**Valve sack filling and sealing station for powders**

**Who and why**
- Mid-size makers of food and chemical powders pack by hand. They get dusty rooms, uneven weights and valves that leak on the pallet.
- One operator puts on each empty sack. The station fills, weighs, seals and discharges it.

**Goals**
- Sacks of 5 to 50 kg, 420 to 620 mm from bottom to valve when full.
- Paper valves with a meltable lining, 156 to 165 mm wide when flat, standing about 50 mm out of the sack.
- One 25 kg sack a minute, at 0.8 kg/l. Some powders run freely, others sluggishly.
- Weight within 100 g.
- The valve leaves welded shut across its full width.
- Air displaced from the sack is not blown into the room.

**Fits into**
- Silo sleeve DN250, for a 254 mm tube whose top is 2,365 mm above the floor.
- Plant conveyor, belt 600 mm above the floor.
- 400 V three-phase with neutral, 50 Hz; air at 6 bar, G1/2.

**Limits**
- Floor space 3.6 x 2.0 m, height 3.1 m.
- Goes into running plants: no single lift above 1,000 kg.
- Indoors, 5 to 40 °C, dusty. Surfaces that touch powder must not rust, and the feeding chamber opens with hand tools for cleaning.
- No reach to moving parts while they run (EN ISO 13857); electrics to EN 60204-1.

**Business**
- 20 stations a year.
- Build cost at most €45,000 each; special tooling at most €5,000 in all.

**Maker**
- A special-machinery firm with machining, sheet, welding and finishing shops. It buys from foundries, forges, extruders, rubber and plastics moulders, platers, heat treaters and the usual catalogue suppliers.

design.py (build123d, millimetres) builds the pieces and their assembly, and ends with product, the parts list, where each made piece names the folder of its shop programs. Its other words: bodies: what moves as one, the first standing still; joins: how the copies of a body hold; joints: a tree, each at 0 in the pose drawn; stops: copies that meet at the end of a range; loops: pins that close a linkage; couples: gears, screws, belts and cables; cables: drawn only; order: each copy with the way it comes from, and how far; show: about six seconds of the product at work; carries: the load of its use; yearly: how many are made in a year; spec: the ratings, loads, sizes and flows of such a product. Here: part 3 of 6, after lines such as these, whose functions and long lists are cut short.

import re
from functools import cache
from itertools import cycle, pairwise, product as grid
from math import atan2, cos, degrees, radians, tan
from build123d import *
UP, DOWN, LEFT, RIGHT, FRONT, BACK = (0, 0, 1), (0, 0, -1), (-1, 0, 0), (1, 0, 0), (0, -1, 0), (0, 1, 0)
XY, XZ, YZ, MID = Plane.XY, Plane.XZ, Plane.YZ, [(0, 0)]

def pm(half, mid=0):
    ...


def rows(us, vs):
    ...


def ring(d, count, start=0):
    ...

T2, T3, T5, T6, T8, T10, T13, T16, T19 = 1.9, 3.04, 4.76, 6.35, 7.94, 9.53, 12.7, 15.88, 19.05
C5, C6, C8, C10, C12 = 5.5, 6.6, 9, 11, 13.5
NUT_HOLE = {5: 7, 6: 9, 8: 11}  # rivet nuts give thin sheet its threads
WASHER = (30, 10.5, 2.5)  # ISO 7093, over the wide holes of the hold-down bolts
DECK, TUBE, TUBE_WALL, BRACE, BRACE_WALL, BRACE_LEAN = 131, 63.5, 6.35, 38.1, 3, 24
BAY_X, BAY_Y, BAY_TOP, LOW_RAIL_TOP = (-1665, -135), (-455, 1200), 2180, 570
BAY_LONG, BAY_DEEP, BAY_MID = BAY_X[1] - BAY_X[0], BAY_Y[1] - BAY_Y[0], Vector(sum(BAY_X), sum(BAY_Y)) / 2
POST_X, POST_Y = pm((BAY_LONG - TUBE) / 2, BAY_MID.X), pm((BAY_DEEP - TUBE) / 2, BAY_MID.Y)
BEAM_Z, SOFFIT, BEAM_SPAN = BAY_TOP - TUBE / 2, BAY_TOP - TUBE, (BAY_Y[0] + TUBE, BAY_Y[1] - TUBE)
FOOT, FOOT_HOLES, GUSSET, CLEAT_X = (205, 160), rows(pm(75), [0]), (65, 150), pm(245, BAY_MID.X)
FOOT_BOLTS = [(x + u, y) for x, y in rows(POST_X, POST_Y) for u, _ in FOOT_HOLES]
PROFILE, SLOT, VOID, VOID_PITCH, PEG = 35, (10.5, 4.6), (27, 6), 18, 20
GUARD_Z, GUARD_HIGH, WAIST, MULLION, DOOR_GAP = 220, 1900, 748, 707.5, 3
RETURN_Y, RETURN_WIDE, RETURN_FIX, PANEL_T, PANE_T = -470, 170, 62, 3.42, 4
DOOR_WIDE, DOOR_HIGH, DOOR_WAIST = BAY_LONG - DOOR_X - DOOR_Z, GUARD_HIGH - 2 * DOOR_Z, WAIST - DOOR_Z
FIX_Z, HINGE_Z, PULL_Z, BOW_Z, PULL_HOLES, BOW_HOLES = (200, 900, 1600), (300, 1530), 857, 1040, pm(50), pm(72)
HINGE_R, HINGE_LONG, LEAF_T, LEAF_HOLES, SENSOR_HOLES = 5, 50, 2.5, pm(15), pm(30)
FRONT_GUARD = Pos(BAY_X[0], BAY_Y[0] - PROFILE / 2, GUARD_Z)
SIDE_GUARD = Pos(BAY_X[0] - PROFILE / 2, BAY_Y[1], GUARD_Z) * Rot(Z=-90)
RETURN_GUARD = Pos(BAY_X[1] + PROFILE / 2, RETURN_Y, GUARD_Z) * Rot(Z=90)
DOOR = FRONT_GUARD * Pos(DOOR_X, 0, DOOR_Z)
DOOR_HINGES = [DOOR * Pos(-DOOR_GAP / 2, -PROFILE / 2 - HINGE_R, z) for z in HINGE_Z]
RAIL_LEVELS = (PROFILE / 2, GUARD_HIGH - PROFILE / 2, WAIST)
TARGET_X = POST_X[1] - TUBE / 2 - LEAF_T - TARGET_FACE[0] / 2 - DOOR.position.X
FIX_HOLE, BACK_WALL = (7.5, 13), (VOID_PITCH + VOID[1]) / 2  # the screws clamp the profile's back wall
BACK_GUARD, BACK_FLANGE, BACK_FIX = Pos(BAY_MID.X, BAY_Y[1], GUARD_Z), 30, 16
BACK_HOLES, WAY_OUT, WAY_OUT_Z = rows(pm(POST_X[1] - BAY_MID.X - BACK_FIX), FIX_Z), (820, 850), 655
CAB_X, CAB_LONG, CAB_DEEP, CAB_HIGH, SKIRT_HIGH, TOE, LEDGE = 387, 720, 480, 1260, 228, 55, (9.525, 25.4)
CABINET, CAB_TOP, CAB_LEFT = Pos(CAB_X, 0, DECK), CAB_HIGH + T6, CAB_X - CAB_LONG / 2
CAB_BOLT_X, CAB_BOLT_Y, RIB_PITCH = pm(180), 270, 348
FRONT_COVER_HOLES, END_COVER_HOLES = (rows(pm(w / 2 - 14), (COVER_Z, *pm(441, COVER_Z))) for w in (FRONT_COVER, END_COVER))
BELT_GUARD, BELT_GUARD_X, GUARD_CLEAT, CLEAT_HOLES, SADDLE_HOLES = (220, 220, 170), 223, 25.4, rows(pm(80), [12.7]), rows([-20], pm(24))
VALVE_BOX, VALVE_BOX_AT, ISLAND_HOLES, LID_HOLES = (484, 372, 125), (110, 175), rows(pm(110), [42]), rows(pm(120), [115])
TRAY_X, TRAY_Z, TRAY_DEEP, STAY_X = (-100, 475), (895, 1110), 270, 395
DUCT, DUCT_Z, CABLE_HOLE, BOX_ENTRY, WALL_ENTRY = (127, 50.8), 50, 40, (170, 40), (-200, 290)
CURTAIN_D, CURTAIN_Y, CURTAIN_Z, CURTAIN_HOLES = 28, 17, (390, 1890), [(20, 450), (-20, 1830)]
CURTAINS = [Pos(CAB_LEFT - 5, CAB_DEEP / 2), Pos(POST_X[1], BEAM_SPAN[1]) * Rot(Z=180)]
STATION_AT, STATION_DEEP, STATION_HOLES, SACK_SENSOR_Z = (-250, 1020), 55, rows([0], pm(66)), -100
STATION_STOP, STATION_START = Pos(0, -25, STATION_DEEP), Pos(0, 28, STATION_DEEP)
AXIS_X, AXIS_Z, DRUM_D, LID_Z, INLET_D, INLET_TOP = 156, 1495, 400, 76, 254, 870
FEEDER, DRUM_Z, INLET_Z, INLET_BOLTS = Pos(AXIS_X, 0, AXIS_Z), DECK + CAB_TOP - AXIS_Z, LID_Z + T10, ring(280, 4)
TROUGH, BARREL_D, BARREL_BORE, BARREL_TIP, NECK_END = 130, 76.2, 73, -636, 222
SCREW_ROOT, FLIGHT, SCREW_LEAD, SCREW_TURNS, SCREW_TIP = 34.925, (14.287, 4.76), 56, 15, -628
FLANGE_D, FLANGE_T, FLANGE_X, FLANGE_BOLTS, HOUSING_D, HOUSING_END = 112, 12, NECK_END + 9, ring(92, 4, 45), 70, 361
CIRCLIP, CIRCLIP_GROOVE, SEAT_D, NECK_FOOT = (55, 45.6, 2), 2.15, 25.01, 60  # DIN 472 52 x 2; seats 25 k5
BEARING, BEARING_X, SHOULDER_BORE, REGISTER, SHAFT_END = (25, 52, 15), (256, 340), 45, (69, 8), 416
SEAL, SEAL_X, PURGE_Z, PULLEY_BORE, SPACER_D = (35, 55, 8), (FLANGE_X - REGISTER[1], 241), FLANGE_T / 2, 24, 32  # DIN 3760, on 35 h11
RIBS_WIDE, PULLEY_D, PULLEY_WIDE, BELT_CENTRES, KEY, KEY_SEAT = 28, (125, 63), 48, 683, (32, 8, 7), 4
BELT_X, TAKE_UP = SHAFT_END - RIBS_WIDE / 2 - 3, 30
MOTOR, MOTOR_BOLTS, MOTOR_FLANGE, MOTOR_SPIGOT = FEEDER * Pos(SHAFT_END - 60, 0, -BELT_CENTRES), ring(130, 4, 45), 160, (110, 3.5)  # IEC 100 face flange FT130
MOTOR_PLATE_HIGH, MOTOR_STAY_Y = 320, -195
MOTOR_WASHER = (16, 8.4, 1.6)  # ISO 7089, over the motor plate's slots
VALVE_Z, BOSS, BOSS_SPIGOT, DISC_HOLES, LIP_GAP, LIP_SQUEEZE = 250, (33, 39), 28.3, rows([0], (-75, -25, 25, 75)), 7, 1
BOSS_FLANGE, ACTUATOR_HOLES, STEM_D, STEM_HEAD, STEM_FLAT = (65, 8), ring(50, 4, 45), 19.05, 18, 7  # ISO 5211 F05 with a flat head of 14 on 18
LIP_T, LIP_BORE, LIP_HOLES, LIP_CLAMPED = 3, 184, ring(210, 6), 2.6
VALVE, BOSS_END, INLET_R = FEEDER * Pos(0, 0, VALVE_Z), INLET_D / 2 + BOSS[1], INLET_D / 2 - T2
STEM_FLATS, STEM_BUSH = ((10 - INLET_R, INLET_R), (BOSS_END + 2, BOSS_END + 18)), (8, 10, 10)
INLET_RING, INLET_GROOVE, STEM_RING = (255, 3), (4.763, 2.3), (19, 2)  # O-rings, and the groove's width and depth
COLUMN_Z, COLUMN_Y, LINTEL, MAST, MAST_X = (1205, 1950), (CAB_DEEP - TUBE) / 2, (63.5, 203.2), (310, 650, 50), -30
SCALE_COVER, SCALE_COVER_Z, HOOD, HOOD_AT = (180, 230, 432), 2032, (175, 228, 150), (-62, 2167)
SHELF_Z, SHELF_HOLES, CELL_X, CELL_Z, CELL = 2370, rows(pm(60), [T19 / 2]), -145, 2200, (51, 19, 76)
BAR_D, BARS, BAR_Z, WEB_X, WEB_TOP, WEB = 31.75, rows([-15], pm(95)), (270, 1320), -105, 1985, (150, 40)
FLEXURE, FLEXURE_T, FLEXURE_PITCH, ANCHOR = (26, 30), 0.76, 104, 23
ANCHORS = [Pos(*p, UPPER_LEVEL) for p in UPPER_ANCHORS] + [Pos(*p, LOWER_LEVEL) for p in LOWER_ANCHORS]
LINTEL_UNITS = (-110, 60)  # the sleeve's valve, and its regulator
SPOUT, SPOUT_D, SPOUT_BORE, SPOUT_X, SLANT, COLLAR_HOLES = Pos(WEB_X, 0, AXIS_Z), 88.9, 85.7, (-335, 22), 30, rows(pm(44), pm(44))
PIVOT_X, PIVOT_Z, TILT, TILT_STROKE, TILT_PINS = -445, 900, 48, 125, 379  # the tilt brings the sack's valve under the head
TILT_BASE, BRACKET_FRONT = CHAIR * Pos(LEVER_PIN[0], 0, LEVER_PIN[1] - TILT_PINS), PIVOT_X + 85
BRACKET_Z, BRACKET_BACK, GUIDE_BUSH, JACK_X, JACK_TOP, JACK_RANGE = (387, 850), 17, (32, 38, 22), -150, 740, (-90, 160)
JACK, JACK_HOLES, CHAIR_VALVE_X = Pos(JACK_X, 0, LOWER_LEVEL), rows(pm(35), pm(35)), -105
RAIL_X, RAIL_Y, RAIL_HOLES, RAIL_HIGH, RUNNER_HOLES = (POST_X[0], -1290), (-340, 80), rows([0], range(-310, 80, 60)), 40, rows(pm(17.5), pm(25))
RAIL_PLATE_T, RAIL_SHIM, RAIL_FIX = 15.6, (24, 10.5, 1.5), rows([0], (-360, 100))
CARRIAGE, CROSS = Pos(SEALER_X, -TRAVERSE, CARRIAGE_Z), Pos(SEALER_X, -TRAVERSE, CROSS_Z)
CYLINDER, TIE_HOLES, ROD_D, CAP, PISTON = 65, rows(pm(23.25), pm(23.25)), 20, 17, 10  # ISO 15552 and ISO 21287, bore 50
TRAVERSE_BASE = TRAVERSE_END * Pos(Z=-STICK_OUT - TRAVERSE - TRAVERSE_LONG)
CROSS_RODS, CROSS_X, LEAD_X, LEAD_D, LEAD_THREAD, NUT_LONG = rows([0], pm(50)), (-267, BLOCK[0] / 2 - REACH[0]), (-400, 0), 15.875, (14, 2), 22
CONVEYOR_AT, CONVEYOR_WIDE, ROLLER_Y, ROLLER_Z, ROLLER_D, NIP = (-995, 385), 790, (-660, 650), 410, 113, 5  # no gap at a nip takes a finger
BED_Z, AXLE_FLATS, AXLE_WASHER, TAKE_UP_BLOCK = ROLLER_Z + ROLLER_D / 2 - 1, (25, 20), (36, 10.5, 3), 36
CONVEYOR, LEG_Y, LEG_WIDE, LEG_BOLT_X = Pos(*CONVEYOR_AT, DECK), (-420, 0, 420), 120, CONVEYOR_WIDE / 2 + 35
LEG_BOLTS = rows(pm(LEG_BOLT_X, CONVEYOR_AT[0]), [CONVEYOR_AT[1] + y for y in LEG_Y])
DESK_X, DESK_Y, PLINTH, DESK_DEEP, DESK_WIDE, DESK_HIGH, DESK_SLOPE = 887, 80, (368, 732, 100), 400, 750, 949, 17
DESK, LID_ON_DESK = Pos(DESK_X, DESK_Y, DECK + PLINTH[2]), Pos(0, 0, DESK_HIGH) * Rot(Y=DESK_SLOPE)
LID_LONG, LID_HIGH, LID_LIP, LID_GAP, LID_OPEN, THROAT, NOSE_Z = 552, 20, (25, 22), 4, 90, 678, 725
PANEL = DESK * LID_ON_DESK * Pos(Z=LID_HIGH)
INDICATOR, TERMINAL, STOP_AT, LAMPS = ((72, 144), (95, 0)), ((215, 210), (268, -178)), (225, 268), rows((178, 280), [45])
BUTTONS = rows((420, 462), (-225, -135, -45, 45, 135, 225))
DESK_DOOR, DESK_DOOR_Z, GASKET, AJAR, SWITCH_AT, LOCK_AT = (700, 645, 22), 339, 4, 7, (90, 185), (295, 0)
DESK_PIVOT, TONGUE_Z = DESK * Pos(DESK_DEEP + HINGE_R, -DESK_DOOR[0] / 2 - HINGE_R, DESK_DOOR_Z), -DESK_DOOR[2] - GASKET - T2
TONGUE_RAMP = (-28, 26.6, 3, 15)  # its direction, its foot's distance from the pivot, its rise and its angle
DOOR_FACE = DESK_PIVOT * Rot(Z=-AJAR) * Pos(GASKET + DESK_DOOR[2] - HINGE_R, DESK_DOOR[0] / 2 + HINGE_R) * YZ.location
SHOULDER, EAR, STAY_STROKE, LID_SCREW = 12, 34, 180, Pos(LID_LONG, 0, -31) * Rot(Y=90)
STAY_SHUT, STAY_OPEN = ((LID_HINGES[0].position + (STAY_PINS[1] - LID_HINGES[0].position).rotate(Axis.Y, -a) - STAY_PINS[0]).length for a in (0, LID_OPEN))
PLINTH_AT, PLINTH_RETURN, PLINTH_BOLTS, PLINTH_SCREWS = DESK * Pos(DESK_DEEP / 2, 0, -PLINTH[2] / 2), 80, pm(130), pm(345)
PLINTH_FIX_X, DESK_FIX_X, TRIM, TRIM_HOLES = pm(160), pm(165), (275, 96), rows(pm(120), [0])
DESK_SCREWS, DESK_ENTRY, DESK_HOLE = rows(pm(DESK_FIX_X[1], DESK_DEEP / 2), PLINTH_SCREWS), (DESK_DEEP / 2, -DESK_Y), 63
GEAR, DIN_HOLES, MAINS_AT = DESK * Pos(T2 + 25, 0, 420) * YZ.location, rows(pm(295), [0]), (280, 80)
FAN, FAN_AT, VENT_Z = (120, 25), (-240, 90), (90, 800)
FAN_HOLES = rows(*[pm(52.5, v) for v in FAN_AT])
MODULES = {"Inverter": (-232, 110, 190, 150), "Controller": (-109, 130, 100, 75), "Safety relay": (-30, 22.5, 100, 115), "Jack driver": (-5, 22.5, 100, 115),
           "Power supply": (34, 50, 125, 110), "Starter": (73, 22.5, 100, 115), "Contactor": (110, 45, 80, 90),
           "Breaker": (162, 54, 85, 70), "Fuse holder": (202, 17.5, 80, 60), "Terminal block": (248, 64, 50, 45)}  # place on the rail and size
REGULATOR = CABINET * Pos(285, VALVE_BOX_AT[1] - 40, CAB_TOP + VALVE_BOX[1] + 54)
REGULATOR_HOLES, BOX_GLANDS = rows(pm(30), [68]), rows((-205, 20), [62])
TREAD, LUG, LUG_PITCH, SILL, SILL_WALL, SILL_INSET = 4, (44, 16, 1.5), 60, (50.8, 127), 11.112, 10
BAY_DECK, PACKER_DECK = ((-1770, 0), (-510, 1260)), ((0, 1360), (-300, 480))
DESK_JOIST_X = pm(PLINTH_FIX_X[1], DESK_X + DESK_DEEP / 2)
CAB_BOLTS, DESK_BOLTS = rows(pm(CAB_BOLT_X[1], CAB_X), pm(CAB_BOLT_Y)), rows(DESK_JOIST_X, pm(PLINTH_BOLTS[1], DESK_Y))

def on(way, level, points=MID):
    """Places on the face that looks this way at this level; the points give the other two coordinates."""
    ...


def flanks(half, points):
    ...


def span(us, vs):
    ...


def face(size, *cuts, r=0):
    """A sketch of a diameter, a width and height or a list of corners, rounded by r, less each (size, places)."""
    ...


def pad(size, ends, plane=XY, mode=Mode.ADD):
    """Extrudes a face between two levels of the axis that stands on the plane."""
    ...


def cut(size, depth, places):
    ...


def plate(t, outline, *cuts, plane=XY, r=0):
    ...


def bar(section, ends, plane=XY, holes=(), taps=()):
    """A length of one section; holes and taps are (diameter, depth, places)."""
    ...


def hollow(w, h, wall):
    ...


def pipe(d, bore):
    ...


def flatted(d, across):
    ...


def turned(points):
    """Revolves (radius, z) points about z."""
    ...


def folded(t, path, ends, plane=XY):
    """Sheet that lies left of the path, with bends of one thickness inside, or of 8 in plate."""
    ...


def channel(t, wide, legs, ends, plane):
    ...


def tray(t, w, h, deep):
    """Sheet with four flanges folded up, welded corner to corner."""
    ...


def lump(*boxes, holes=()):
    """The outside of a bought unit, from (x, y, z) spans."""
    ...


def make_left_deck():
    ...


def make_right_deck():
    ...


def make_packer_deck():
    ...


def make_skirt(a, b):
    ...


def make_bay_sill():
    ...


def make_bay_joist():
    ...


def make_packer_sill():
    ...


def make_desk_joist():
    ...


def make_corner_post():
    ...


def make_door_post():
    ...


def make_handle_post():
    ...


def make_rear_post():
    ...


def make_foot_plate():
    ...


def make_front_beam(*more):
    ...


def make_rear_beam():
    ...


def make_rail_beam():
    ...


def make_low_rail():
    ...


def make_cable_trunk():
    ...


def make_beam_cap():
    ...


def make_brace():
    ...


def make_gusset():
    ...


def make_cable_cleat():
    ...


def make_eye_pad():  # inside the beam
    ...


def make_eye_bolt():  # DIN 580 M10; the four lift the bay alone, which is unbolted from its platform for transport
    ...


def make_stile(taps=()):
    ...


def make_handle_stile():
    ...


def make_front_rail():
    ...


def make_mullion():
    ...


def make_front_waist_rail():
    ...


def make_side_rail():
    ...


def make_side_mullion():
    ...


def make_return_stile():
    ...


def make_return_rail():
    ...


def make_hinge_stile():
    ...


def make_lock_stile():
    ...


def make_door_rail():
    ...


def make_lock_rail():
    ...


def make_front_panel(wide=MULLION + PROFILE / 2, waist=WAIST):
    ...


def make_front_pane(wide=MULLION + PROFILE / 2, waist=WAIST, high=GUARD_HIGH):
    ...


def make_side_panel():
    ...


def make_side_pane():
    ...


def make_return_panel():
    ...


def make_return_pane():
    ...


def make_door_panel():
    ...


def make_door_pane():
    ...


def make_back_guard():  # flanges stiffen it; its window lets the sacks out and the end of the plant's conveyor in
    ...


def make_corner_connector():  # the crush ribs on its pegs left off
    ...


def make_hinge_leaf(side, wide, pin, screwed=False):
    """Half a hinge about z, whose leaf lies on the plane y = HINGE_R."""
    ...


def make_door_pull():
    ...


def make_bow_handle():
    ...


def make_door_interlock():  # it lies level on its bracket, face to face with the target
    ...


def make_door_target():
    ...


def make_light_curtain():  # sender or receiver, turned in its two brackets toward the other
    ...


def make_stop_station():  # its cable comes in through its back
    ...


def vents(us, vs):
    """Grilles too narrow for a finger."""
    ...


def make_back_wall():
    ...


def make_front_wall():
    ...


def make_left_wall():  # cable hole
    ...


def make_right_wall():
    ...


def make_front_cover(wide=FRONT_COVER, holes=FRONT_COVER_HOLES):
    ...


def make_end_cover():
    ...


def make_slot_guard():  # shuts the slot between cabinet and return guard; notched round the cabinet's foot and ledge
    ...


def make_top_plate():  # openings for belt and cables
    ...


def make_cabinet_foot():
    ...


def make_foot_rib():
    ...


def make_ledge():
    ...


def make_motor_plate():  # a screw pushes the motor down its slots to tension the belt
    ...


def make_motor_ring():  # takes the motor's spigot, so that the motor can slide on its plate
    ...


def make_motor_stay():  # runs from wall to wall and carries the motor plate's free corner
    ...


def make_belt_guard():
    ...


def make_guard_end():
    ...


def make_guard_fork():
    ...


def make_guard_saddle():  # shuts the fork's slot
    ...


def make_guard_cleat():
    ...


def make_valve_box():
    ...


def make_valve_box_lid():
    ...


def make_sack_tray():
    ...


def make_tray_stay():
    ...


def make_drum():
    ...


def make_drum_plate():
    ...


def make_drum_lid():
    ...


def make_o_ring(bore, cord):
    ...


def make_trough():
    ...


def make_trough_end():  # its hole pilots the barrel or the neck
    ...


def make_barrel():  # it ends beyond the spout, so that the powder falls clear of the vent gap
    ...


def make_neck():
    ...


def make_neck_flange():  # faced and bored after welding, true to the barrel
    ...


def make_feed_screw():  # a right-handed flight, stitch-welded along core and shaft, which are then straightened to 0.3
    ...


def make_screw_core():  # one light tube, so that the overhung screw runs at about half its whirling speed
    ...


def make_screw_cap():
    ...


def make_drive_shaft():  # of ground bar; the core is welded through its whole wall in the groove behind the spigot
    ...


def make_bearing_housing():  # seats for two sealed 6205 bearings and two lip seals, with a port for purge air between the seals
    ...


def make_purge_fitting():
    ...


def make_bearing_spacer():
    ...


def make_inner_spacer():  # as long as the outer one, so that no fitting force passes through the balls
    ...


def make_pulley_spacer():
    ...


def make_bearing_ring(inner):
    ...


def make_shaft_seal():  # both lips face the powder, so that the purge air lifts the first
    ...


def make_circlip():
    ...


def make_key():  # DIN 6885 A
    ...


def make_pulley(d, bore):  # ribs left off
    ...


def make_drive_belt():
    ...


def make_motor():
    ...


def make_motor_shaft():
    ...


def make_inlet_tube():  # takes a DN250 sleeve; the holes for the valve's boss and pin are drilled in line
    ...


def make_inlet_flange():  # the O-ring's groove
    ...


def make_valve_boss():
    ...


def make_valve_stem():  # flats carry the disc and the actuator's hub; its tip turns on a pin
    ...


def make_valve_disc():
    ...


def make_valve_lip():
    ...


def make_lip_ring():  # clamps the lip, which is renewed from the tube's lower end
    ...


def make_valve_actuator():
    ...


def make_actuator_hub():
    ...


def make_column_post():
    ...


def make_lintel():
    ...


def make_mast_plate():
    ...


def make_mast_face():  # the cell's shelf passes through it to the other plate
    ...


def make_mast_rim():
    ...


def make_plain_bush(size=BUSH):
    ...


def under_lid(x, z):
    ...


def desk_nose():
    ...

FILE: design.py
def make_desk_back():
    with BuildPart() as p:
        add(folded(T2, [(0, DESK_HIGH - LID_GAP), (0, 0), (DESK_DEEP - T2, 0)], pm(DESK_WIDE / 2 - T2), XZ))
        cut(C10, T2, on(DOWN, 0, DESK_SCREWS))
        cut(DESK_HOLE, T2, on(DOWN, 0, [DESK_ENTRY]))  # cable entry
        for size, points in ((20.4, [MAINS_AT]), (C5, FAN_HOLES), vents(FAN_AT[:1], VENT_Z)):
            cut(size, T2, on(LEFT, 0, points))
    return p.part

def make_desk_front():
    with BuildPart() as p:
        add(folded(T2, desk_nose(), pm(DESK_WIDE / 2 - T2), XZ))
        cut(face((DESK_DOOR[0] - 60, DESK_DOOR[1] - 60), r=10), T2, on(RIGHT, DESK_DEEP, [(0, DESK_DOOR_Z)]))
    return p.part


def make_desk_lid():
    with BuildPart() as p:
        add(Pos(LID_LONG / 2) * Rot(X=180) * tray(T2, LID_LONG, DESK_WIDE, LID_HIGH + LID_LIP[1]))
        pad(span((0, LID_LONG - LID_LIP[0]), (-50, -LID_HIGH)), pm(DESK_WIDE), XZ, Mode.SUBTRACT)
        cut(22.5, T2, on(UP, 0, [STOP_AT, *LAMPS, *BUTTONS]))  # IEC 60947-5-1 mounting holes
        cut(C6, T2, [LID_SCREW])
        for (w, h), at in (INDICATOR, TERMINAL):
            cut((w - 4, h - 6), T2, on(UP, 0, [at]))  # the weight display's is to IEC 61554
    return p.part


def make_lid_tab():  # a finger hold
    return plate(T3, [(0, -60), (15, -45), (15, 45), (0, 60)])


def make_stay_lug():
    return bar(pipe(BAR_D, 6), (-T19, 0))


def make_lid_ear():
    return bar(face(mirrored([(10, -10), (30, EAR - T2)]), (6, MID), r=2), (-T13, 0))


def make_lid_stay():
    long = STAY_OPEN - STAY_STROKE - 20
    with BuildPart() as p:
        pad(face(span(pm(7.5), (-7.5, 21)), (8.1, MID), r=5), pm(5), YZ)
        pad(19, (18, long))
        cut(8.1, CAP, on(UP, long))
        cut(14.2, STAY_STROKE + PISTON, on(UP, long - CAP))
    return p.part


def make_stay_rod():
    end = -STAY_STROKE - 20 - CAP
    with BuildPart() as p:
        pad(pipe(15, 8.1), pm(5), YZ)
        pad(8, (end, -5))
        pad(14, (end - PISTON, end))
    return p.part


def make_lid_lug():  # takes the screw that keeps the lid shut
    x, z = desk_nose()[-1]
    knee = x - T2, z + T2 * tan(radians(DESK_SLOPE / 2))
    outline = [(x - 24, z - 25), (x - T2, z - 25), knee, under_lid(LID_LONG - T2, -2), under_lid(LID_LONG - 24, -2)]
    return bar(outline, pm(T13 / 2), XZ, taps=[(6, 13, [LID_ON_DESK * Pos(-T2, 0, LID_HIGH) * LID_SCREW])])


def make_lid_seal():  # the shut lid squeezes it by a third; its foot left off
    long = LID_LONG - LID_LIP[0] - LID_GAP
    return plate(1.5 * LID_GAP, span((0, long), pm(DESK_WIDE / 2)), (span((6, long), pm(DESK_WIDE / 2 - 6)), MID))


def make_filter_mat():
    return plate(4, (104, 102), r=16)


def make_desk_door():
    with BuildPart() as p:
        add(Rot(X=180) * tray(T2, *DESK_DOOR))
        cut(flatted(22.5, 20.3), T2, on(UP, 0, [SWITCH_AT, LOCK_AT]))
    return p.part


def make_door_gasket():  # the shut door squeezes it by a third
    return plate(1.5 * GASKET, DESK_DOOR[:2], ((DESK_DOOR[0] - 24, DESK_DOOR[1] - 24), MID), plane=YZ)


def make_front_plinth(*cuts):
    """A tray on its side, open toward the middle of the plinth."""
    long, wide, high = PLINTH
    with BuildPart() as p:
        add(Pos(-long / 2) * YZ.location * tray(T3, wide, high, PLINTH_RETURN))
        cut(C12, T3, on(DOWN, -high / 2, rows(PLINTH_FIX_X[:1], PLINTH_BOLTS)))
        cut(NUT_HOLE[8], T3, on(UP, high / 2, rows(DESK_FIX_X[:1], PLINTH_SCREWS)))
        cut(NUT_HOLE[6], T3, flanks(wide / 2, TRIM_HOLES[:1]))
        for size, points in cuts:
            cut(size, T3, on(LEFT, -long / 2, points))
    return p.part


def make_rear_plinth():  # the duct opens into it
    return make_front_plinth(((DUCT[0] - 8, DUCT[1] - 8), [(-DESK_Y, 0)]))


def make_plinth_trim():
    return plate(T2, TRIM, (FIX_HOLE[0], TRIM_HOLES), r=2)


def make_cable_duct():
    return bar(hollow(*DUCT, T2), (CAB_X + CAB_LONG / 2 - 15, DESK_X + (DESK_DEEP - PLINTH[0]) / 2), YZ)


def make_gear_plate():
    with BuildPart() as p:
        add(Rot(X=180) * channel(T3, 500, 25, pm(315), YZ))
        cut(NUT_HOLE[5], T3, on(UP, 0, DIN_HOLES))
    return p.part


def make_fan():
    (side, deep), (y, z) = FAN, FAN_AT
    with BuildPart() as p:
        pad(face(span(pm(side / 2, y), pm(side / 2, z)), (side - 6, [FAN_AT]), (5, FAN_HOLES), r=5), (T2, T2 + deep), YZ)
        pad(Pos(y, z) * face(45), (T2 + 3, T2 + deep), YZ)
        pad(span(pm(side / 2, y), pm(4, z)), (deep, T2 + deep), YZ)
    return p.part


def make_din_rail():  # EN 60715, 35 x 7.5; its floor is 2.5 thick, and end clamps keep the units from sliding
    section = face(span(pm(17.5), (0, 7.5)), ((8, 13), rows(pm(17.5), [0])), ((25, 10), [(0, LEAF_T + 5)]))
    return bar(section, pm(305), YZ, [(C5, LEAF_T, on(DOWN, 0, DIN_HOLES))])


def mirrored(points):
    return points + [(-u, v) for u, v in points[::-1]]


def make_module(name):
    x, wide, high, deep = MODULES[name]
    catch = mirrored([(18, 4), (17, 6.5), (17.5, 6.5), (17.5, 7.5)])
    return bar(face(span(pm(high / 2), (4, deep)), (catch, MID)), pm(wide / 2, x), YZ)


def make_display(size):
    w, h = size
    with BuildPart() as p:
        add(lump((pm(w / 2), pm(h / 2), (0, 5)), (pm(w / 2 - 2.4), pm(h / 2 - 3.4), (-55, 0)), holes=[((w - 24, h - 24), 1, on(UP, 5))]))
        pad(mirrored([(h / 2 - 3.4, -8), (h / 2 - 2.3, -T2 - 0.1)]), pm(10), YZ)
    return p.part


def make_terminal():
    with BuildPart() as p:
        add(make_display(TERMINAL[0]))
        with Locations((48, 0, 4.5)), GridLocations(22, 29, 4, 6):
            Box(17, 22, 3)
    return p.part


def make_button(d=29, high=13):
    return turned([(0, -45), (10, -45), (10, -12), (11, -12), (11, 0), (d / 2, 0), (d / 2, high - 4), (11, high - 3), (10, high), (0, high)])


def make_switch_body(collar, high):
    with BuildPart() as p:
        pad(flatted(22, 19.9), (-26, 0))
        pad(collar, (0, high))
        Hole(5.05)
    return p.part


def make_stop_button():
    return turned([(0, -29), (8, -29), (8, -26), (5, -26), (5, 27), (20, 27), (20, 42), (14, 49), (0, 51)])


def make_switch_knob():
    with BuildPart() as p:
        add(turned([(0, -29), (8, -29), (8, -26), (5, -26), (5, 22), (24, 22), (22, 30), (0, 30)]))
        pad(face((14, 46), r=5), (30, 45))
    return p.part

def make_lock_insert():
    with BuildPart() as p:
        pad(10, (TONGUE_Z, 5))
        pad(face((12, 40), r=4), (5, 12))
        pad((7, 7), (TONGUE_Z - 4, TONGUE_Z))
        cut(5, 12, on(DOWN, TONGUE_Z - 4))
    return p.part


def tongue_outline():
    return face(span(pm(11), (-42, 11)), ((7.3, 7.3), MID), r=8)


def make_lock_tongue():  # its ramp draws the door onto the gasket
    way, foot, rise, angle = TONGUE_RAMP
    with BuildPart() as p:
        pad(tongue_outline(), (0, T5))
        split(bisect_by=Plane(Rot(Z=way) * Pos(foot, 0, T5 - rise) * Rot(Y=angle)), keep=Keep.BOTTOM)
    return p.part


def make_gland(d, high, bore):
    return turned([(bore / 2, -12), (d / 2, -12), (d / 2, 0), (0.72 * d, 0), (0.72 * d, high / 3), (0.62 * d, high / 3), (0.62 * d, high - 3), (bore / 2, high)])


def make_ring_nut(d):
    return plate(6, ring(1.4 * d, 6), (d, MID))

# ---- Air supply

def make_regulator():
    foot = CAB_TOP + DECK + VALVE_BOX[1] - REGULATOR.position.Z
    with BuildPart() as p:
        add(turned([(0, -200), (5, -200), (5, -150), (20, -140), (25, -125), (25, -55), (30, -55), (30, 30), (21, 36), (20, 84), (0, 84)]))
        add(lump(((-90, 45), pm(31), pm(28)), (pm(42), (30, 46), (foot, 20)), (pm(42), (40, 78), (foot, foot + LEAF_T))))
        cut(C5, LEAF_T, on(DOWN, foot, REGULATOR_HOLES))
    return p.part


def make_air_inlet():  # G1/2
    return bar(pipe(28, 20.955), (45, 92), YZ)


def make_pressure_switch():
    return lump(((-66, -36), pm(16), (-105, -60)), ((-56, -46), pm(5), (-60, -28)))


def make_dump_coil():
    return lump(((-85, -28), pm(12), (44, 64)), ((-60, -36), pm(11), (28, 44)))


def make_valve_island():
    return lump((pm(100), (10, 100), (0, 75)), (pm(120), (25, 60), (0, 6)), holes=[(C6, 6, on(UP, 6, ISLAND_HOLES))])


# ---- Standard fasteners

def make_rivet_nut(d):  # as set; its flush head left off
    r, thread = NUT_HOLE[d] / 2, -T3 - 2
    return turned([(d / 2 + 0.3, 0), (r, 0), (r, -T3), (r + 1.2, -T3), (r + 1.2, thread), (r, thread), *rows((r, d / 2), [thread - 1.3 * d]), *rows((d / 2, d / 2 + 0.3), [thread])])


def make_washer(size):
    return plate(size[2], pipe(*size[:2]))


def make_earth_stud():  # its base is kept free of paint
    return turned([(0, 0), (7, 0), (7, 3), (3, 3), (3, 12), (0, 12)])


def make_stay_screw():  # ISO 7379
    return turned([(0, -11), (3, -11), (3, 0), (3.98, 0), (3.98, SHOULDER), (6.5, SHOULDER), (6.5, SHOULDER + 5.5), (0, SHOULDER + 5.5)])


HEADS = {"ISO4762": {5: (8.5, 5), 6: (10, 6), 8: (13, 8), 10: (16, 10), 12: (18, 12)}, "ISO7380": {5: (9.5, 2.75), 6: (10.5, 3.3), 8: (14, 4.4)},
         "ISO4017": {6: (10, 4), 8: (13, 5.3), 10: (16, 6.4)}, "ISO4032": {6: (10, 5.2), 8: (13, 6.8), 12: (18, 10.8)}}
FASTENERS = {
    "ISO7380 M5x10": "Hinge screw, Handle screw, Interlock screw, Transmitter screw, Scale screw, Solenoid screw, Stack screw, Tongue screw, Lip screw",
    "ISO7380 M5x16": "Cover screw, Box screw, Regulator screw, Aspirator screw, DIN screw, Fan screw, Curtain screw, Station screw",
    "ISO7380 M6x12": "Post screw, Guard screw, Disc screw, Collar screw, Generator screw, Lid screw", "ISO7380 M6x16": "Pad screw, Trim screw",
    "ISO4762 M6x16": "Island screw", "ISO4762 M6x20": "Housing screw", "ISO4762 M6x22": "Runner screw", "ISO4762 M6x25": "Rail screw",
    "ISO4762 M6x40": "Node screw", "ISO4762 M6x65": "Clamp screw, Grip screw", "ISO4017 M6x16": "Actuator screw", "ISO4032 M6": "Earth nut",
    "ISO4762 M8x20": "Arm screw, Flexure screw, Jack screw, Bracket screw, Head screw", "ISO4762 M8x25": "Block screw, Anvil screw, Desk screw",
    "ISO4762 M8x30": "Motor screw, Stand screw, Mount screw", "ISO10642 M8x50": "Tie screw",
    "ISO4017 M8x16": "Inlet bolt", "ISO4017 M8x20": "Gap screw", "ISO4017 M8x30": "Overload stop", "ISO4017 M8x80": "Take-up screw", "ISO4032 M8": "Stop nut",
    "ISO4017 M10x25": "Cabinet bolt, Leg bolt, Plinth bolt, Axle bolt", "ISO4017 M10x30": "Foot bolt", "ISO4017 M10x40": "Take-up bolt",
    "ISO4762 M10x25": "Pivot screw, Deck screw, Cross screw, Plate screw",
    "ISO4762 M10x30": "Jaw screw", "ISO4762 M12x35": "Bar screw, Rod screw", "ISO10642 M12x30": "Cap screw",
    "ROD M12x190": "Cell rod", "ISO4032 M12": "Cell nut", "ISO4026 M6x10": "Set screw", "ISO4026 M6x6": "Grub screw", "ISO2338 8x22": "Stem pin"}
STANDARD = {name: size for size, names in FASTENERS.items() for name in names.split(", ")}
DRY = ("Cover screw", "Box screw", "Lid screw", "Tie screw", "Fan screw", "Gap screw", "Take-up screw", "Take-up bolt")  # undone in service, or next to plastics that thread lock would crack
LOCKED = [name for name in STANDARD if name.endswith(("screw", "bolt")) and name not in DRY]


@cache
def make_fastener(size):
    kind, (d, *long) = size.split()[0], map(int, re.findall(r"\d+", size.split()[1]))
    across, high = HEADS.get(kind, {}).get(d, (0, 0))
    with BuildPart() as p:
        if kind in ("ISO4017", "ISO4032"):
            pad(ring(across / cos(radians(30)), 6), (0, high))
        elif kind == "ISO4762":
            pad(across, (0, high))
        elif kind == "ISO7380":
            add(turned([(0, 0), (across / 2, 0), (across / 2, high / 4), (across / 4, high), (0, high)]))
        elif kind == "ISO10642":
            add(turned([(0, 0), (1.12 * d, 0), (0, -1.12 * d)]))
        if long:
            pad(d, (0, long[0]) if kind == "ISO2338" else (-long[0], 0))
        else:
            Hole(d / 2)
    return p.part


# ---- Assembly

def each(part, places, frame=Location()):
    return [frame * place * part for place in places]


def fix(name, places, frame=Location()):
    return each(make_fastener(STANDARD[name]), places, frame)


def nest(frames, places):
    return [a * b for a in frames for b in places]


def stiles(wide):
    return [Pos(PROFILE / 2), Pos(wide - PROFILE / 2)]


def rails(*levels):
    return [Pos(Z=z) * Rot(Y=90) for z in levels]


def corners(frame, wide, high, _):
    return [frame * Pos(x, 0, z) * Rot(Y=-90 * k) for k, (x, z) in enumerate(span(*[pm((v - PROFILE) / 2, v / 2) for v in (wide, high)]))]


def ties(frame, wide, _, waist):
    return nest([frame], on(LEFT, 0, [(0, waist)]) + on(RIGHT, wide, [(0, waist)]))


TWICE, ALONG_X, ALONG_Y, OVER = [Rot(), Rot(Z=180)], YZ.location, Rot(X=-90), Rot(X=180)
GUARDS = [(FRONT_GUARD, BAY_LONG, GUARD_HIGH, WAIST), (SIDE_GUARD, BAY_DEEP, GUARD_HIGH, WAIST), (RETURN_GUARD, RETURN_WIDE, GUARD_HIGH, WAIST),
          (DOOR, DOOR_WIDE, DOOR_HIGH, DOOR_WAIST)]
POSTS, SILL_Z = [Pos(x, y, GUARD_Z) for y in POST_Y for x in POST_X], SILL[1] / 2
PULL, INTERLOCK = DOOR * on(FRONT, -PROFILE / 2, [(DOOR_WIDE - PROFILE / 2, PULL_Z)])[0], Pos(POST_X[1] - TUBE / 2, POST_Y[0], GUARD_Z + WAIST)
LOCK_RAIL = DOOR * rails(DOOR_WAIST)[0] * TWICE[1]
TARGET = LOCK_RAIL * on(FRONT, -PROFILE / 2, [(0, TARGET_X)])[0]
BOWS = [SIDE_GUARD * on(FRONT, -PROFILE / 2, [(PROFILE / 2, BOW_Z)])[0], POSTS[2] * on(BACK, TUBE / 2, [((PROFILE - TUBE) / 2, BOW_Z)])[0]]
FEET, BOX_BASE = nest([CABINET], nest(TWICE, [Pos(Y=CAB_DEEP / 2)])), CABINET * Pos(*VALVE_BOX_AT, CAB_TOP)
BOX, GUARD = BOX_BASE * Pos(Z=VALVE_BOX[1] / 2) * ALONG_Y, CABINET * Pos(BELT_GUARD_X, 0, CAB_TOP)
MAST_AT, HOOD_PLACE = Pos(MAST_X, 0, COLUMN_Z[1]), Pos(HOOD_AT[0], -(SCALE_COVER[1] + HOOD[0]) / 2, HOOD_AT[1]) * Rot(Y=-90)
FLEXURE_ENDS, TILT_TOP = nest(ANCHORS, [Pos(x, 0, FLEXURE_T) for x in (0, -FLEXURE_PITCH)]), TILT_BASE * Pos(Z=TILT_PINS)
SLEEVE_VALVE, SLEEVE_REGULATOR = on(DOWN, COLUMN_Z[1] - LINTEL[1], rows([CAB_LEFT - TUBE / 2], LINTEL_UNITS))
SOLENOIDS = [SLEEVE_VALVE, CROSS * on(RIGHT, CROSS_X[1] + T13, [(30, 0)])[0]]
CHAIR_VALVES, TRUNK_X = Pos(CHAIR_VALVE_X, 0, BRACKET_Z[1]), RAIL_X[1] + (TUBE + BRACE) / 2
ROLLERS = [CONVEYOR * Pos(0, y, ROLLER_Z) for y in ROLLER_Y]
IDLER_ENDS = nest(ROLLERS[:1], nest(TWICE, on(LEFT, -CONVEYOR_WIDE / 2 - T6)))
END_WASHERS = nest([FEEDER], on(RIGHT, SHAFT_END)) + nest(ROLLERS[1:], on(LEFT, -CONVEYOR_WIDE / 2 - T6))
TAKE_UPS = [MOTOR * Pos(T5 - FLEXURE[1] / 2, 0, MOTOR_FLANGE / 2) * Rot(Z=90),
            *[ROLLERS[0] * Plane((x, TAKE_UP_BLOCK / 2, 0), UP, BACK).location for x in pm((CONVEYOR_WIDE + FLEXURE[1]) / 2 + T6)]]
SACK_GUIDE, DISC = CONVEYOR * Pos(T5 - T6 - CONVEYOR_WIDE / 2), VALVE * Rot(Y=180)
STATION, SACK_SENSOR = CABINET * on(BACK, CAB_DEEP / 2, [STATION_AT])[0], SPOUT * on(LEFT, 0, [(0, SACK_SENSOR_Z)])[0]
HOLD_DOWNS = [on(UP, DECK + t, points) for t, points in ((T10, FOOT_BOLTS), (T5, CAB_BOLTS), (T6, LEG_BOLTS), (T3, DESK_BOLTS))]
ON_FEET, ON_CABINET, ON_LEGS, ON_PLINTH = (nest(places, [Pos(Z=WASHER[2])]) for places in HOLD_DOWNS)
PLATE_FIX = [(x, y) for x in RAIL_X for _, y in RAIL_FIX]
GROMMETS = (nest([CABINET], on(LEFT, -CAB_LONG / 2, [WALL_ENTRY])) + nest([BOX_BASE], on(UP, T3, [BOX_ENTRY]))
            + nest([BOX], on(LEFT, -VALVE_BOX[0] / 2, [(0, BOX_ENTRY[1])])) + on(BACK, T2 - SCALE_COVER[1] / 2, [(CELL_X, HOOD_AT[1])]))
EARTHS = [frame * on(way, level, [at])[0] for frame, way, level, at in (
    (GEAR, UP, 0, (250, -200)), (DOOR_FACE, DOWN, -T2, (-220, 230)), (PANEL, DOWN, -T2, (100, 150)), (CABINET, RIGHT, T3 - CAB_LONG / 2, (-130, 350)),
    (POSTS[1], BACK, TUBE / 2, (0, 60)), (CONVEYOR, RIGHT, CONVEYOR_WIDE / 2 + T6, (LEG_Y[0], 110)))]
GLANDS = nest([BOX_BASE], on(UP, VALVE_BOX[1], BOX_GLANDS)) + nest([DESK], on(LEFT, 0, [MAINS_AT]))

if __name__ == "__main__":
    (x0, x1), (y0, y3) = BAY_DECK
    (_, x2), (y1, y2) = PACKER_DECK
    assembly = Compound(children=[
        *each(make_bay_sill(), [Pos(0, y, SILL_Z) for y in POST_Y]),  # Bay sill
        *each(make_bay_joist(), [Pos(x, 0, SILL_Z) for x in (*pm(LEG_BOLT_X, CONVEYOR_AT[0]), POST_X[1])]),  # Bay joist
        *each(make_packer_sill(), [Pos(0, y, SILL_Z) for y in pm(CAB_BOLT_Y)]),  # Packer sill
        *each(make_desk_joist(), [Pos(x, 0, SILL_Z) for x in DESK_JOIST_X]),  # Desk joist
        Pos(Z=DECK) * make_left_deck(),  # Left deck
        Pos(Z=DECK) * make_right_deck(),  # Right deck
        Pos(Z=DECK) * make_packer_deck(),  # Packer deck
        *each(make_skirt(x0, x1), on(FRONT, y0, [(x0 / 2, SILL_Z)]) + on(BACK, y3, [(x0 / 2, SILL_Z)]) + on(LEFT, x0, [((y0 + y3) / 2, SILL_Z)])),  # Bay skirt
        *each(make_skirt(x1, x2), on(FRONT, y1, [(x2 / 2, SILL_Z)]) + on(BACK, y2, [(x2 / 2, SILL_Z)])),  # Packer skirt
        *each(make_skirt(y1, y2), on(RIGHT, x1, [((y2 + y3) / 2, SILL_Z)]) + on(RIGHT, x2, [((y1 + y2) / 2, SILL_Z)])),  # End skirt
        *each(make_skirt(y0, y1), on(RIGHT, x1, [((y0 + y1) / 2, SILL_Z)])),  # Step skirt

        *each(make_foot_plate(), on(UP, DECK, [(x, y) for y in POST_Y for x in POST_X])),  # Foot plate
        *fix("Foot bolt", ON_FEET),  # Foot bolt
        POSTS[0] * make_corner_post(),  # Corner post
        POSTS[1] * make_door_post(),  # Door post
        POSTS[2] * make_handle_post(),  # Handle post
        POSTS[3] * make_rear_post(),  # Rear post
        Pos(BAY_MID.X, POST_Y[0], BEAM_Z) * make_front_beam(),  # Front beam
        Pos(BAY_MID.X, POST_Y[1], BEAM_Z) * make_rear_beam(),  # Rear beam
        *each(make_rail_beam(), [Pos(x, 0, BEAM_Z) for x in RAIL_X]),  # Rail beam
        Pos(POST_X[0], 0, LOW_RAIL_TOP - TUBE / 2) * make_low_rail(),  # Low rail
        Pos(TRUNK_X, 0, BEAM_Z) * make_cable_trunk(),  # Cable trunk
        *each(make_brace(), nest(TWICE, [Pos(Y=50) * Rot(X=BRACE_LEAN)]), Pos(POST_X[0], BAY_MID.Y, SOFFIT)),  # Brace
        *each(make_gusset(), [Pos(BAY_MID.X, y, SOFFIT) * r * Pos(TUBE - BAY_LONG / 2, -T6 / 2) for y in POST_Y for r in TWICE]),  # Gusset
        Pos(RAIL_X[1], TRAVERSE_BASE.position.Y + T10, BAY_TOP) * Rot(90, 0, 90) * make_gusset(),  # Gusset
        *each(make_beam_cap(), [Pos(x, y, BEAM_Z) for y in POST_Y for x in (BAY_X[0], BAY_X[1] - T3)]),  # Beam cap
        *each(make_cable_cleat(), [Pos(x, BAY_Y[0] + 8, BAY_TOP) for x in CLEAT_X]),  # Cable cleat
        *each(make_eye_pad(), [Pos(x, y, BAY_TOP - TUBE_WALL - T13) for y in POST_Y for x in POST_X]),  # Eye pad
        *each(make_eye_bolt(), [Pos(x, y, BAY_TOP) * Rot(Z=a) for y in POST_Y for x, a in zip(POST_X, (50, 125))]),  # Eye bolt

        *each(make_corner_connector(), [p for guard in GUARDS for p in corners(*guard)]),  # Corner connector
        *each(make_stile(), nest([FRONT_GUARD], stiles(BAY_LONG)) + [SIDE_GUARD * stiles(BAY_DEEP)[1]]),  # Stile
        *each(make_front_rail(), rails(*RAIL_LEVELS[:2]), FRONT_GUARD),  # Front rail
        FRONT_GUARD * Pos(MULLION) * make_mullion(),  # Mullion
        *each(make_front_waist_rail(), rails(WAIST), FRONT_GUARD),  # Front waist rail
        FRONT_GUARD * make_front_panel(),  # Front panel
        FRONT_GUARD * make_front_pane(),  # Front pane
        SIDE_GUARD * Pos(PROFILE / 2) * make_handle_stile(),  # Handle stile

        *each(make_side_rail(), rails(*RAIL_LEVELS), SIDE_GUARD),  # Side rail
        SIDE_GUARD * Pos(BAY_DEEP / 2) * make_side_mullion(),  # Side mullion
        SIDE_GUARD * make_side_panel(),  # Side panel
        *each(make_side_pane(), [Pos(), Pos((BAY_DEEP - PROFILE) / 2)], SIDE_GUARD),  # Side pane
        *each(make_return_stile(), stiles(RETURN_WIDE), RETURN_GUARD),  # Return stile
        *each(make_return_rail(), rails(*RAIL_LEVELS), RETURN_GUARD),  # Return rail
        RETURN_GUARD * make_return_panel(),  # Return panel
        RETURN_GUARD * make_return_pane(),  # Return pane
        DOOR * stiles(DOOR_WIDE)[0] * make_hinge_stile(),  # Hinge stile
        DOOR * stiles(DOOR_WIDE)[1] * make_lock_stile(),  # Lock stile
        *each(make_door_rail(), rails(PROFILE / 2, DOOR_HIGH - PROFILE / 2), DOOR),  # Door rail
        LOCK_RAIL * make_lock_rail(),  # Lock rail

        DOOR * make_door_panel(),  # Door panel
        DOOR * make_door_pane(),  # Door pane
        *fix("Tie screw", ties(Pos(), MULLION + PROFILE / 2, 0, WAIST) + on(DOWN, 0, [(MULLION, 0)]) + on(UP, GUARD_HIGH, [(MULLION, 0)]), FRONT_GUARD),  # Tie screw
        *fix("Tie screw", on(DOWN, WAIST - PROFILE / 2, [(BAY_DEEP / 2, 0)]) + on(UP, GUARD_HIGH, [(BAY_DEEP / 2, 0)]), SIDE_GUARD),  # Tie screw
        *fix("Tie screw", [p for guard in GUARDS[1:] for p in ties(*guard)]),  # Tie screw
        *fix("Post screw", [p for g, wide, *_ in GUARDS[:2] for p in nest(nest([g], stiles(wide)), on(FRONT, BACK_WALL, rows([0], FIX_Z)))]),  # Post screw
        *fix("Post screw", on(FRONT, BACK_WALL, rows([RETURN_FIX], RAIL_LEVELS)), RETURN_GUARD),  # Post screw
        BACK_GUARD * make_back_guard(),  # Back guard
        *fix("Post screw", on(BACK, PANEL_T, BACK_HOLES), BACK_GUARD),  # Post screw
        *each(make_hinge_leaf(-1, 28, True, True), DOOR_HINGES),  # Frame leaf
        *each(make_hinge_leaf(1, 28, False, True), DOOR_HINGES),  # Door leaf
        *fix("Hinge screw", [p for x in pm((PROFILE + DOOR_GAP) / 2) for p in nest(DOOR_HINGES, on(FRONT, HINGE_R - LEAF_T, rows([x], LEAF_HOLES)))]),  # Hinge screw
        PULL * make_door_pull(),  # Door pull
        *each(make_bow_handle(), BOWS),  # Bow handle
        *fix("Handle screw", nest([PULL], on(UP, LEAF_T, rows([0], PULL_HOLES))) + nest(BOWS, on(UP, LEAF_T, rows([0], BOW_HOLES)))),  # Handle screw
        INTERLOCK * make_door_interlock(),  # Door interlock
        *fix("Interlock screw", on(LEFT, -LEAF_T, rows([0], SENSOR_HOLES)), INTERLOCK),  # Interlock screw
        TARGET * make_door_target(),  # Door target
        *fix("Interlock screw", on(UP, LEAF_T, rows([0], SENSOR_HOLES)), TARGET),  # Interlock screw
        CURTAINS[0] * make_light_curtain(),  # Curtain receiver
        CURTAINS[1] * make_light_curtain(),  # Curtain sender
        *fix("Curtain screw", nest(CURTAINS, on(BACK, LEAF_T, CURTAIN_HOLES))),  # Curtain screw
        STATION * make_stop_station(),  # Stop station
        STATION * STATION_STOP * make_stop_button(),  # Station button
        *fix("Station screw", on(UP, LEAF_T, STATION_HOLES), STATION),  # Station screw

        CABINET * Pos(Y=CAB_DEEP / 2 - T3) * make_back_wall(),  # Back wall
        CABINET * Pos(Y=-CAB_DEEP / 2) * make_front_wall(),  # Front wall
        CABINET * Pos(-CAB_LONG / 2) * make_left_wall(),  # Left wall
        CABINET * Pos(CAB_LONG / 2 - T3) * make_right_wall(),  # Right wall
        CABINET * Pos(Z=CAB_HIGH) * make_top_plate(),  # Top plate
        CABINET * Pos(Y=-CAB_DEEP / 2 - T3) * make_front_cover(),  # Front cover
        CABINET * Pos(CAB_LONG / 2) * Rot(Z=-90) * make_end_cover(),  # End cover
        Pos(CAB_LEFT, -CAB_DEEP / 2, GUARD_Z) * make_slot_guard(),  # Slot guard
        *fix("Cover screw", on(FRONT, -CAB_DEEP / 2 - T3, FRONT_COVER_HOLES) + on(RIGHT, CAB_LONG / 2 + T3, END_COVER_HOLES), CABINET),  # Cover screw
        *each(make_cabinet_foot(), FEET),  # Cabinet foot
        *each(make_foot_rib(), nest(FEET, [Pos(x - T6 / 2, T5, T5) for x in (0, *pm(RIB_PITCH))])),  # Foot rib
        *each(make_ledge(), nest(FEET, [Pos(0, LEDGE[0] / 2, SKIRT_HIGH + LEDGE[1] / 2)])),  # Ledge
        *fix("Cabinet bolt", ON_CABINET),  # Cabinet bolt
        MOTOR * Pos(T5) * make_motor_plate(),  # Motor plate
        Pos(0, MOTOR_STAY_Y, MOTOR.position.Z - (MOTOR_PLATE_HIGH + BRACE) / 2) * make_motor_stay(),  # Motor stay
        GUARD * make_belt_guard(),  # Belt guard
        GUARD * Pos(BELT_GUARD[0] / 2 - T2) * make_guard_end(),  # Guard end
        GUARD * Pos(-BELT_GUARD[0] / 2) * make_guard_fork(),  # Guard fork
        GUARD * Pos(-BELT_GUARD[0] / 2) * make_guard_saddle(),  # Guard saddle
        GUARD * Pos(BELT_GUARD[0] / 2 - T2) * make_guard_cleat(),  # Guard cleat
        *fix("Guard screw", on(RIGHT, BELT_GUARD[0] / 2, CLEAT_HOLES) + nest([Pos(-BELT_GUARD[0] / 2)], on(UP, T2, SADDLE_HOLES)), GUARD),  # Guard screw
        BOX * make_valve_box(),  # Valve box
        BOX * make_valve_box_lid(),  # Valve box lid
        *fix("Box screw", nest(TWICE, on(LEFT, -VALVE_BOX[0] / 2 - T2, LID_HOLES)), BOX),  # Box screw
        BOX_BASE * Pos(Z=T3) * make_valve_island(),  # Valve island
        *fix("Island screw", on(UP, T3 + 6, ISLAND_HOLES), BOX_BASE),  # Island screw
        GLANDS[0] * make_gland(40, 55, 34),  # Conduit gland
        GLANDS[0] * Pos(Z=-T3) * OVER * make_ring_nut(40),  # Conduit nut
        *each(make_gland(20, 28, 12), GLANDS[1:]),  # Cable gland
        *each(make_ring_nut(20), [g * Pos(Z=-t) * OVER for g, t in zip(GLANDS[1:], (T3, T2))]),  # Gland nut
        REGULATOR * make_regulator(),  # Regulator
        REGULATOR * make_air_inlet(),  # Air inlet
        REGULATOR * make_pressure_switch(),  # Pressure switch
        REGULATOR * make_dump_coil(),  # Dump coil
        *fix("Regulator screw", on(UP, LEAF_T - 54, REGULATOR_HOLES), REGULATOR),  # Regulator screw
        CABINET * Pos(0, (CAB_DEEP + TRAY_DEEP) / 2, TRAY_Z[0]) * make_sack_tray(),  # Sack tray
        *each(make_tray_stay(), [Pos(x, CAB_DEEP / 2, TRAY_Z[0]) for x in (0, -24)], CABINET),  # Tray stay

        FEEDER * make_drum(),  # Drum
        FEEDER * Rot(Z=10) * make_drum_plate(),  # Drum plate
        FEEDER * Pos(Z=LID_Z) * make_drum_lid(),  # Drum lid
        FEEDER * make_trough(),  # Trough
        *each(make_trough_end(), nest(TWICE, [Pos(TROUGH)]), FEEDER),  # Trough end
        FEEDER * make_barrel(),  # Barrel
        FEEDER * make_neck(),  # Neck
        FEEDER * Pos(NECK_END) * ALONG_X * make_neck_flange(),  # Neck flange
        FEEDER * Pos(SCREW_TIP + FLIGHT[1]) * ALONG_X * make_feed_screw(),  # Feed screw
        FEEDER * make_screw_core(),  # Screw core
        FEEDER * Pos(SCREW_TIP) * make_screw_cap(),  # Screw cap
        FEEDER * make_drive_shaft(),  # Drive shaft
        FEEDER * Pos(FLANGE_X) * ALONG_X * make_bearing_housing(),  # Bearing housing
        *fix("Housing screw", on(RIGHT, FLANGE_X + FLANGE_T, FLANGE_BOLTS), FEEDER),  # Housing screw
        *each(make_bearing_ring(False), [Pos(x) * ALONG_X for x in BEARING_X], FEEDER),  # Outer ring
        *each(make_bearing_ring(True), [Pos(x) * ALONG_X for x in BEARING_X], FEEDER),  # Inner ring
        *each(make_shaft_seal(), [Pos(x) * ALONG_X for x in SEAL_X], FEEDER),  # Shaft seal
        FEEDER * Pos(FLANGE_X + PURGE_Z, FLANGE_D / 2) * ALONG_Y * make_purge_fitting(),  # Purge fitting
        FEEDER * Pos(BEARING_X[0] - CIRCLIP_GROOVE) * ALONG_X * make_circlip(),  # Circlip
        FEEDER * Pos(BEARING_X[0] + BEARING[2]) * ALONG_X * make_bearing_spacer(),  # Bearing spacer
        FEEDER * Pos(BEARING_X[0] + BEARING[2]) * ALONG_X * make_inner_spacer(),  # Inner spacer
        FEEDER * Pos(BEARING_X[1] + BEARING[2]) * ALONG_X * make_pulley_spacer(),  # Pulley spacer
        FEEDER * Pos(SHAFT_END) * make_pulley(PULLEY_D[0], PULLEY_BORE),  # Screw pulley
        MOTOR * Pos(60) * make_pulley(PULLEY_D[1], 28),  # Motor pulley
        *each(make_key(), [Pos(SHAFT_END - PULLEY_WIDE / 2, 0, z - KEY_SEAT) for z in (PULLEY_BORE / 2, 14 - BELT_CENTRES)], FEEDER),  # Key
        *fix("Set screw", [Pos(SHAFT_END + 7 - PULLEY_WIDE, -r - 10, z) * Rot(X=90) for r, z in ((PULLEY_BORE / 2, 0), (14, -BELT_CENTRES))], FEEDER),  # Set screw
        FEEDER * Pos(BELT_X) * make_drive_belt(),  # Drive belt
        MOTOR * make_motor(),  # Motor
        MOTOR * make_motor_shaft(),  # Motor shaft
        MOTOR * make_motor_ring(),  # Motor ring
        *each(make_washer(MOTOR_WASHER), on(RIGHT, T5 + T10, MOTOR_BOLTS), MOTOR),  # Motor washer
        *fix("Motor screw", on(RIGHT, T5 + T10 + MOTOR_WASHER[2], MOTOR_BOLTS), MOTOR),  # Motor screw
        FEEDER * make_inlet_tube(),  # Inlet tube
        FEEDER * Pos(Z=INLET_Z) * make_inlet_flange(),  # Inlet flange
        FEEDER * Pos(Z=INLET_Z + INLET_GROOVE[1] / 2) * make_o_ring(*INLET_RING),  # Inlet seal
        *fix("Inlet bolt", on(UP, INLET_Z + T8, INLET_BOLTS), FEEDER),  # Inlet bolt
        VALVE * Pos(Y=INLET_D / 2) * ALONG_Y * make_valve_boss(),  # Valve boss
        *each(make_plain_bush(), on(FRONT, INLET_R) + on(BACK, BOSS_END), VALVE),  # Boss bush
        VALVE * Pos(Y=(INLET_R + BOSS_END) / 2) * ALONG_Y * make_o_ring(*STEM_RING),  # Stem seal
        *fix("Stem pin", on(BACK, -INLET_D / 2), VALVE),  # Stem pin
        *each(make_plain_bush(STEM_BUSH), on(FRONT, STEM_FLATS[0][0]), VALVE),  # Stem bush
        DISC * make_valve_stem(),  # Valve stem
        DISC * Pos(Z=STEM_FLAT) * make_valve_disc(),  # Valve disc
        DISC * Pos(Z=STEM_FLAT + T3) * make_valve_lip(),  # Valve lip
        DISC * Pos(Z=STEM_FLAT + T3 + LIP_CLAMPED) * make_lip_ring(),  # Lip ring
        *fix("Lip screw", on(UP, STEM_FLAT + 2 * T3 + LIP_CLAMPED, LIP_HOLES), DISC),  # Lip screw
        *fix("Disc screw", on(UP, STEM_FLAT + T3, DISC_HOLES), DISC),  # Disc screw
        VALVE * Pos(Y=BOSS_END) * ALONG_Y * make_valve_actuator(),  # Valve actuator
        VALVE * Pos(Y=BOSS_END) * ALONG_Y * make_actuator_hub(),  # Actuator hub
        *fix("Actuator screw", on(FRONT, BOSS_END - BOSS_FLANGE[1], ACTUATOR_HOLES), VALVE),  # Actuator screw

        *each(make_column_post(), on(UP, COLUMN_Z[0], rows([CAB_LEFT - TUBE / 2], pm(COLUMN_Y)))),  # Column post
        *each(make_beam_cap(), [Pos(CAB_LEFT - TUBE / 2, y, COLUMN_Z[1]) * Rot(Y=90) for y in pm(COLUMN_Y)]),  # Beam cap
        Pos(CAB_LEFT - TUBE / 2, 0, COLUMN_Z[1] - LINTEL[1] / 2) * make_lintel(),  # Lintel
        MAST_AT * make_mast_face(),  # Mast face
        MAST_AT * Pos(MAST[2] - T6) * make_mast_plate(),  # Mast plate
        MAST_AT * make_mast_rim(),  # Mast rim
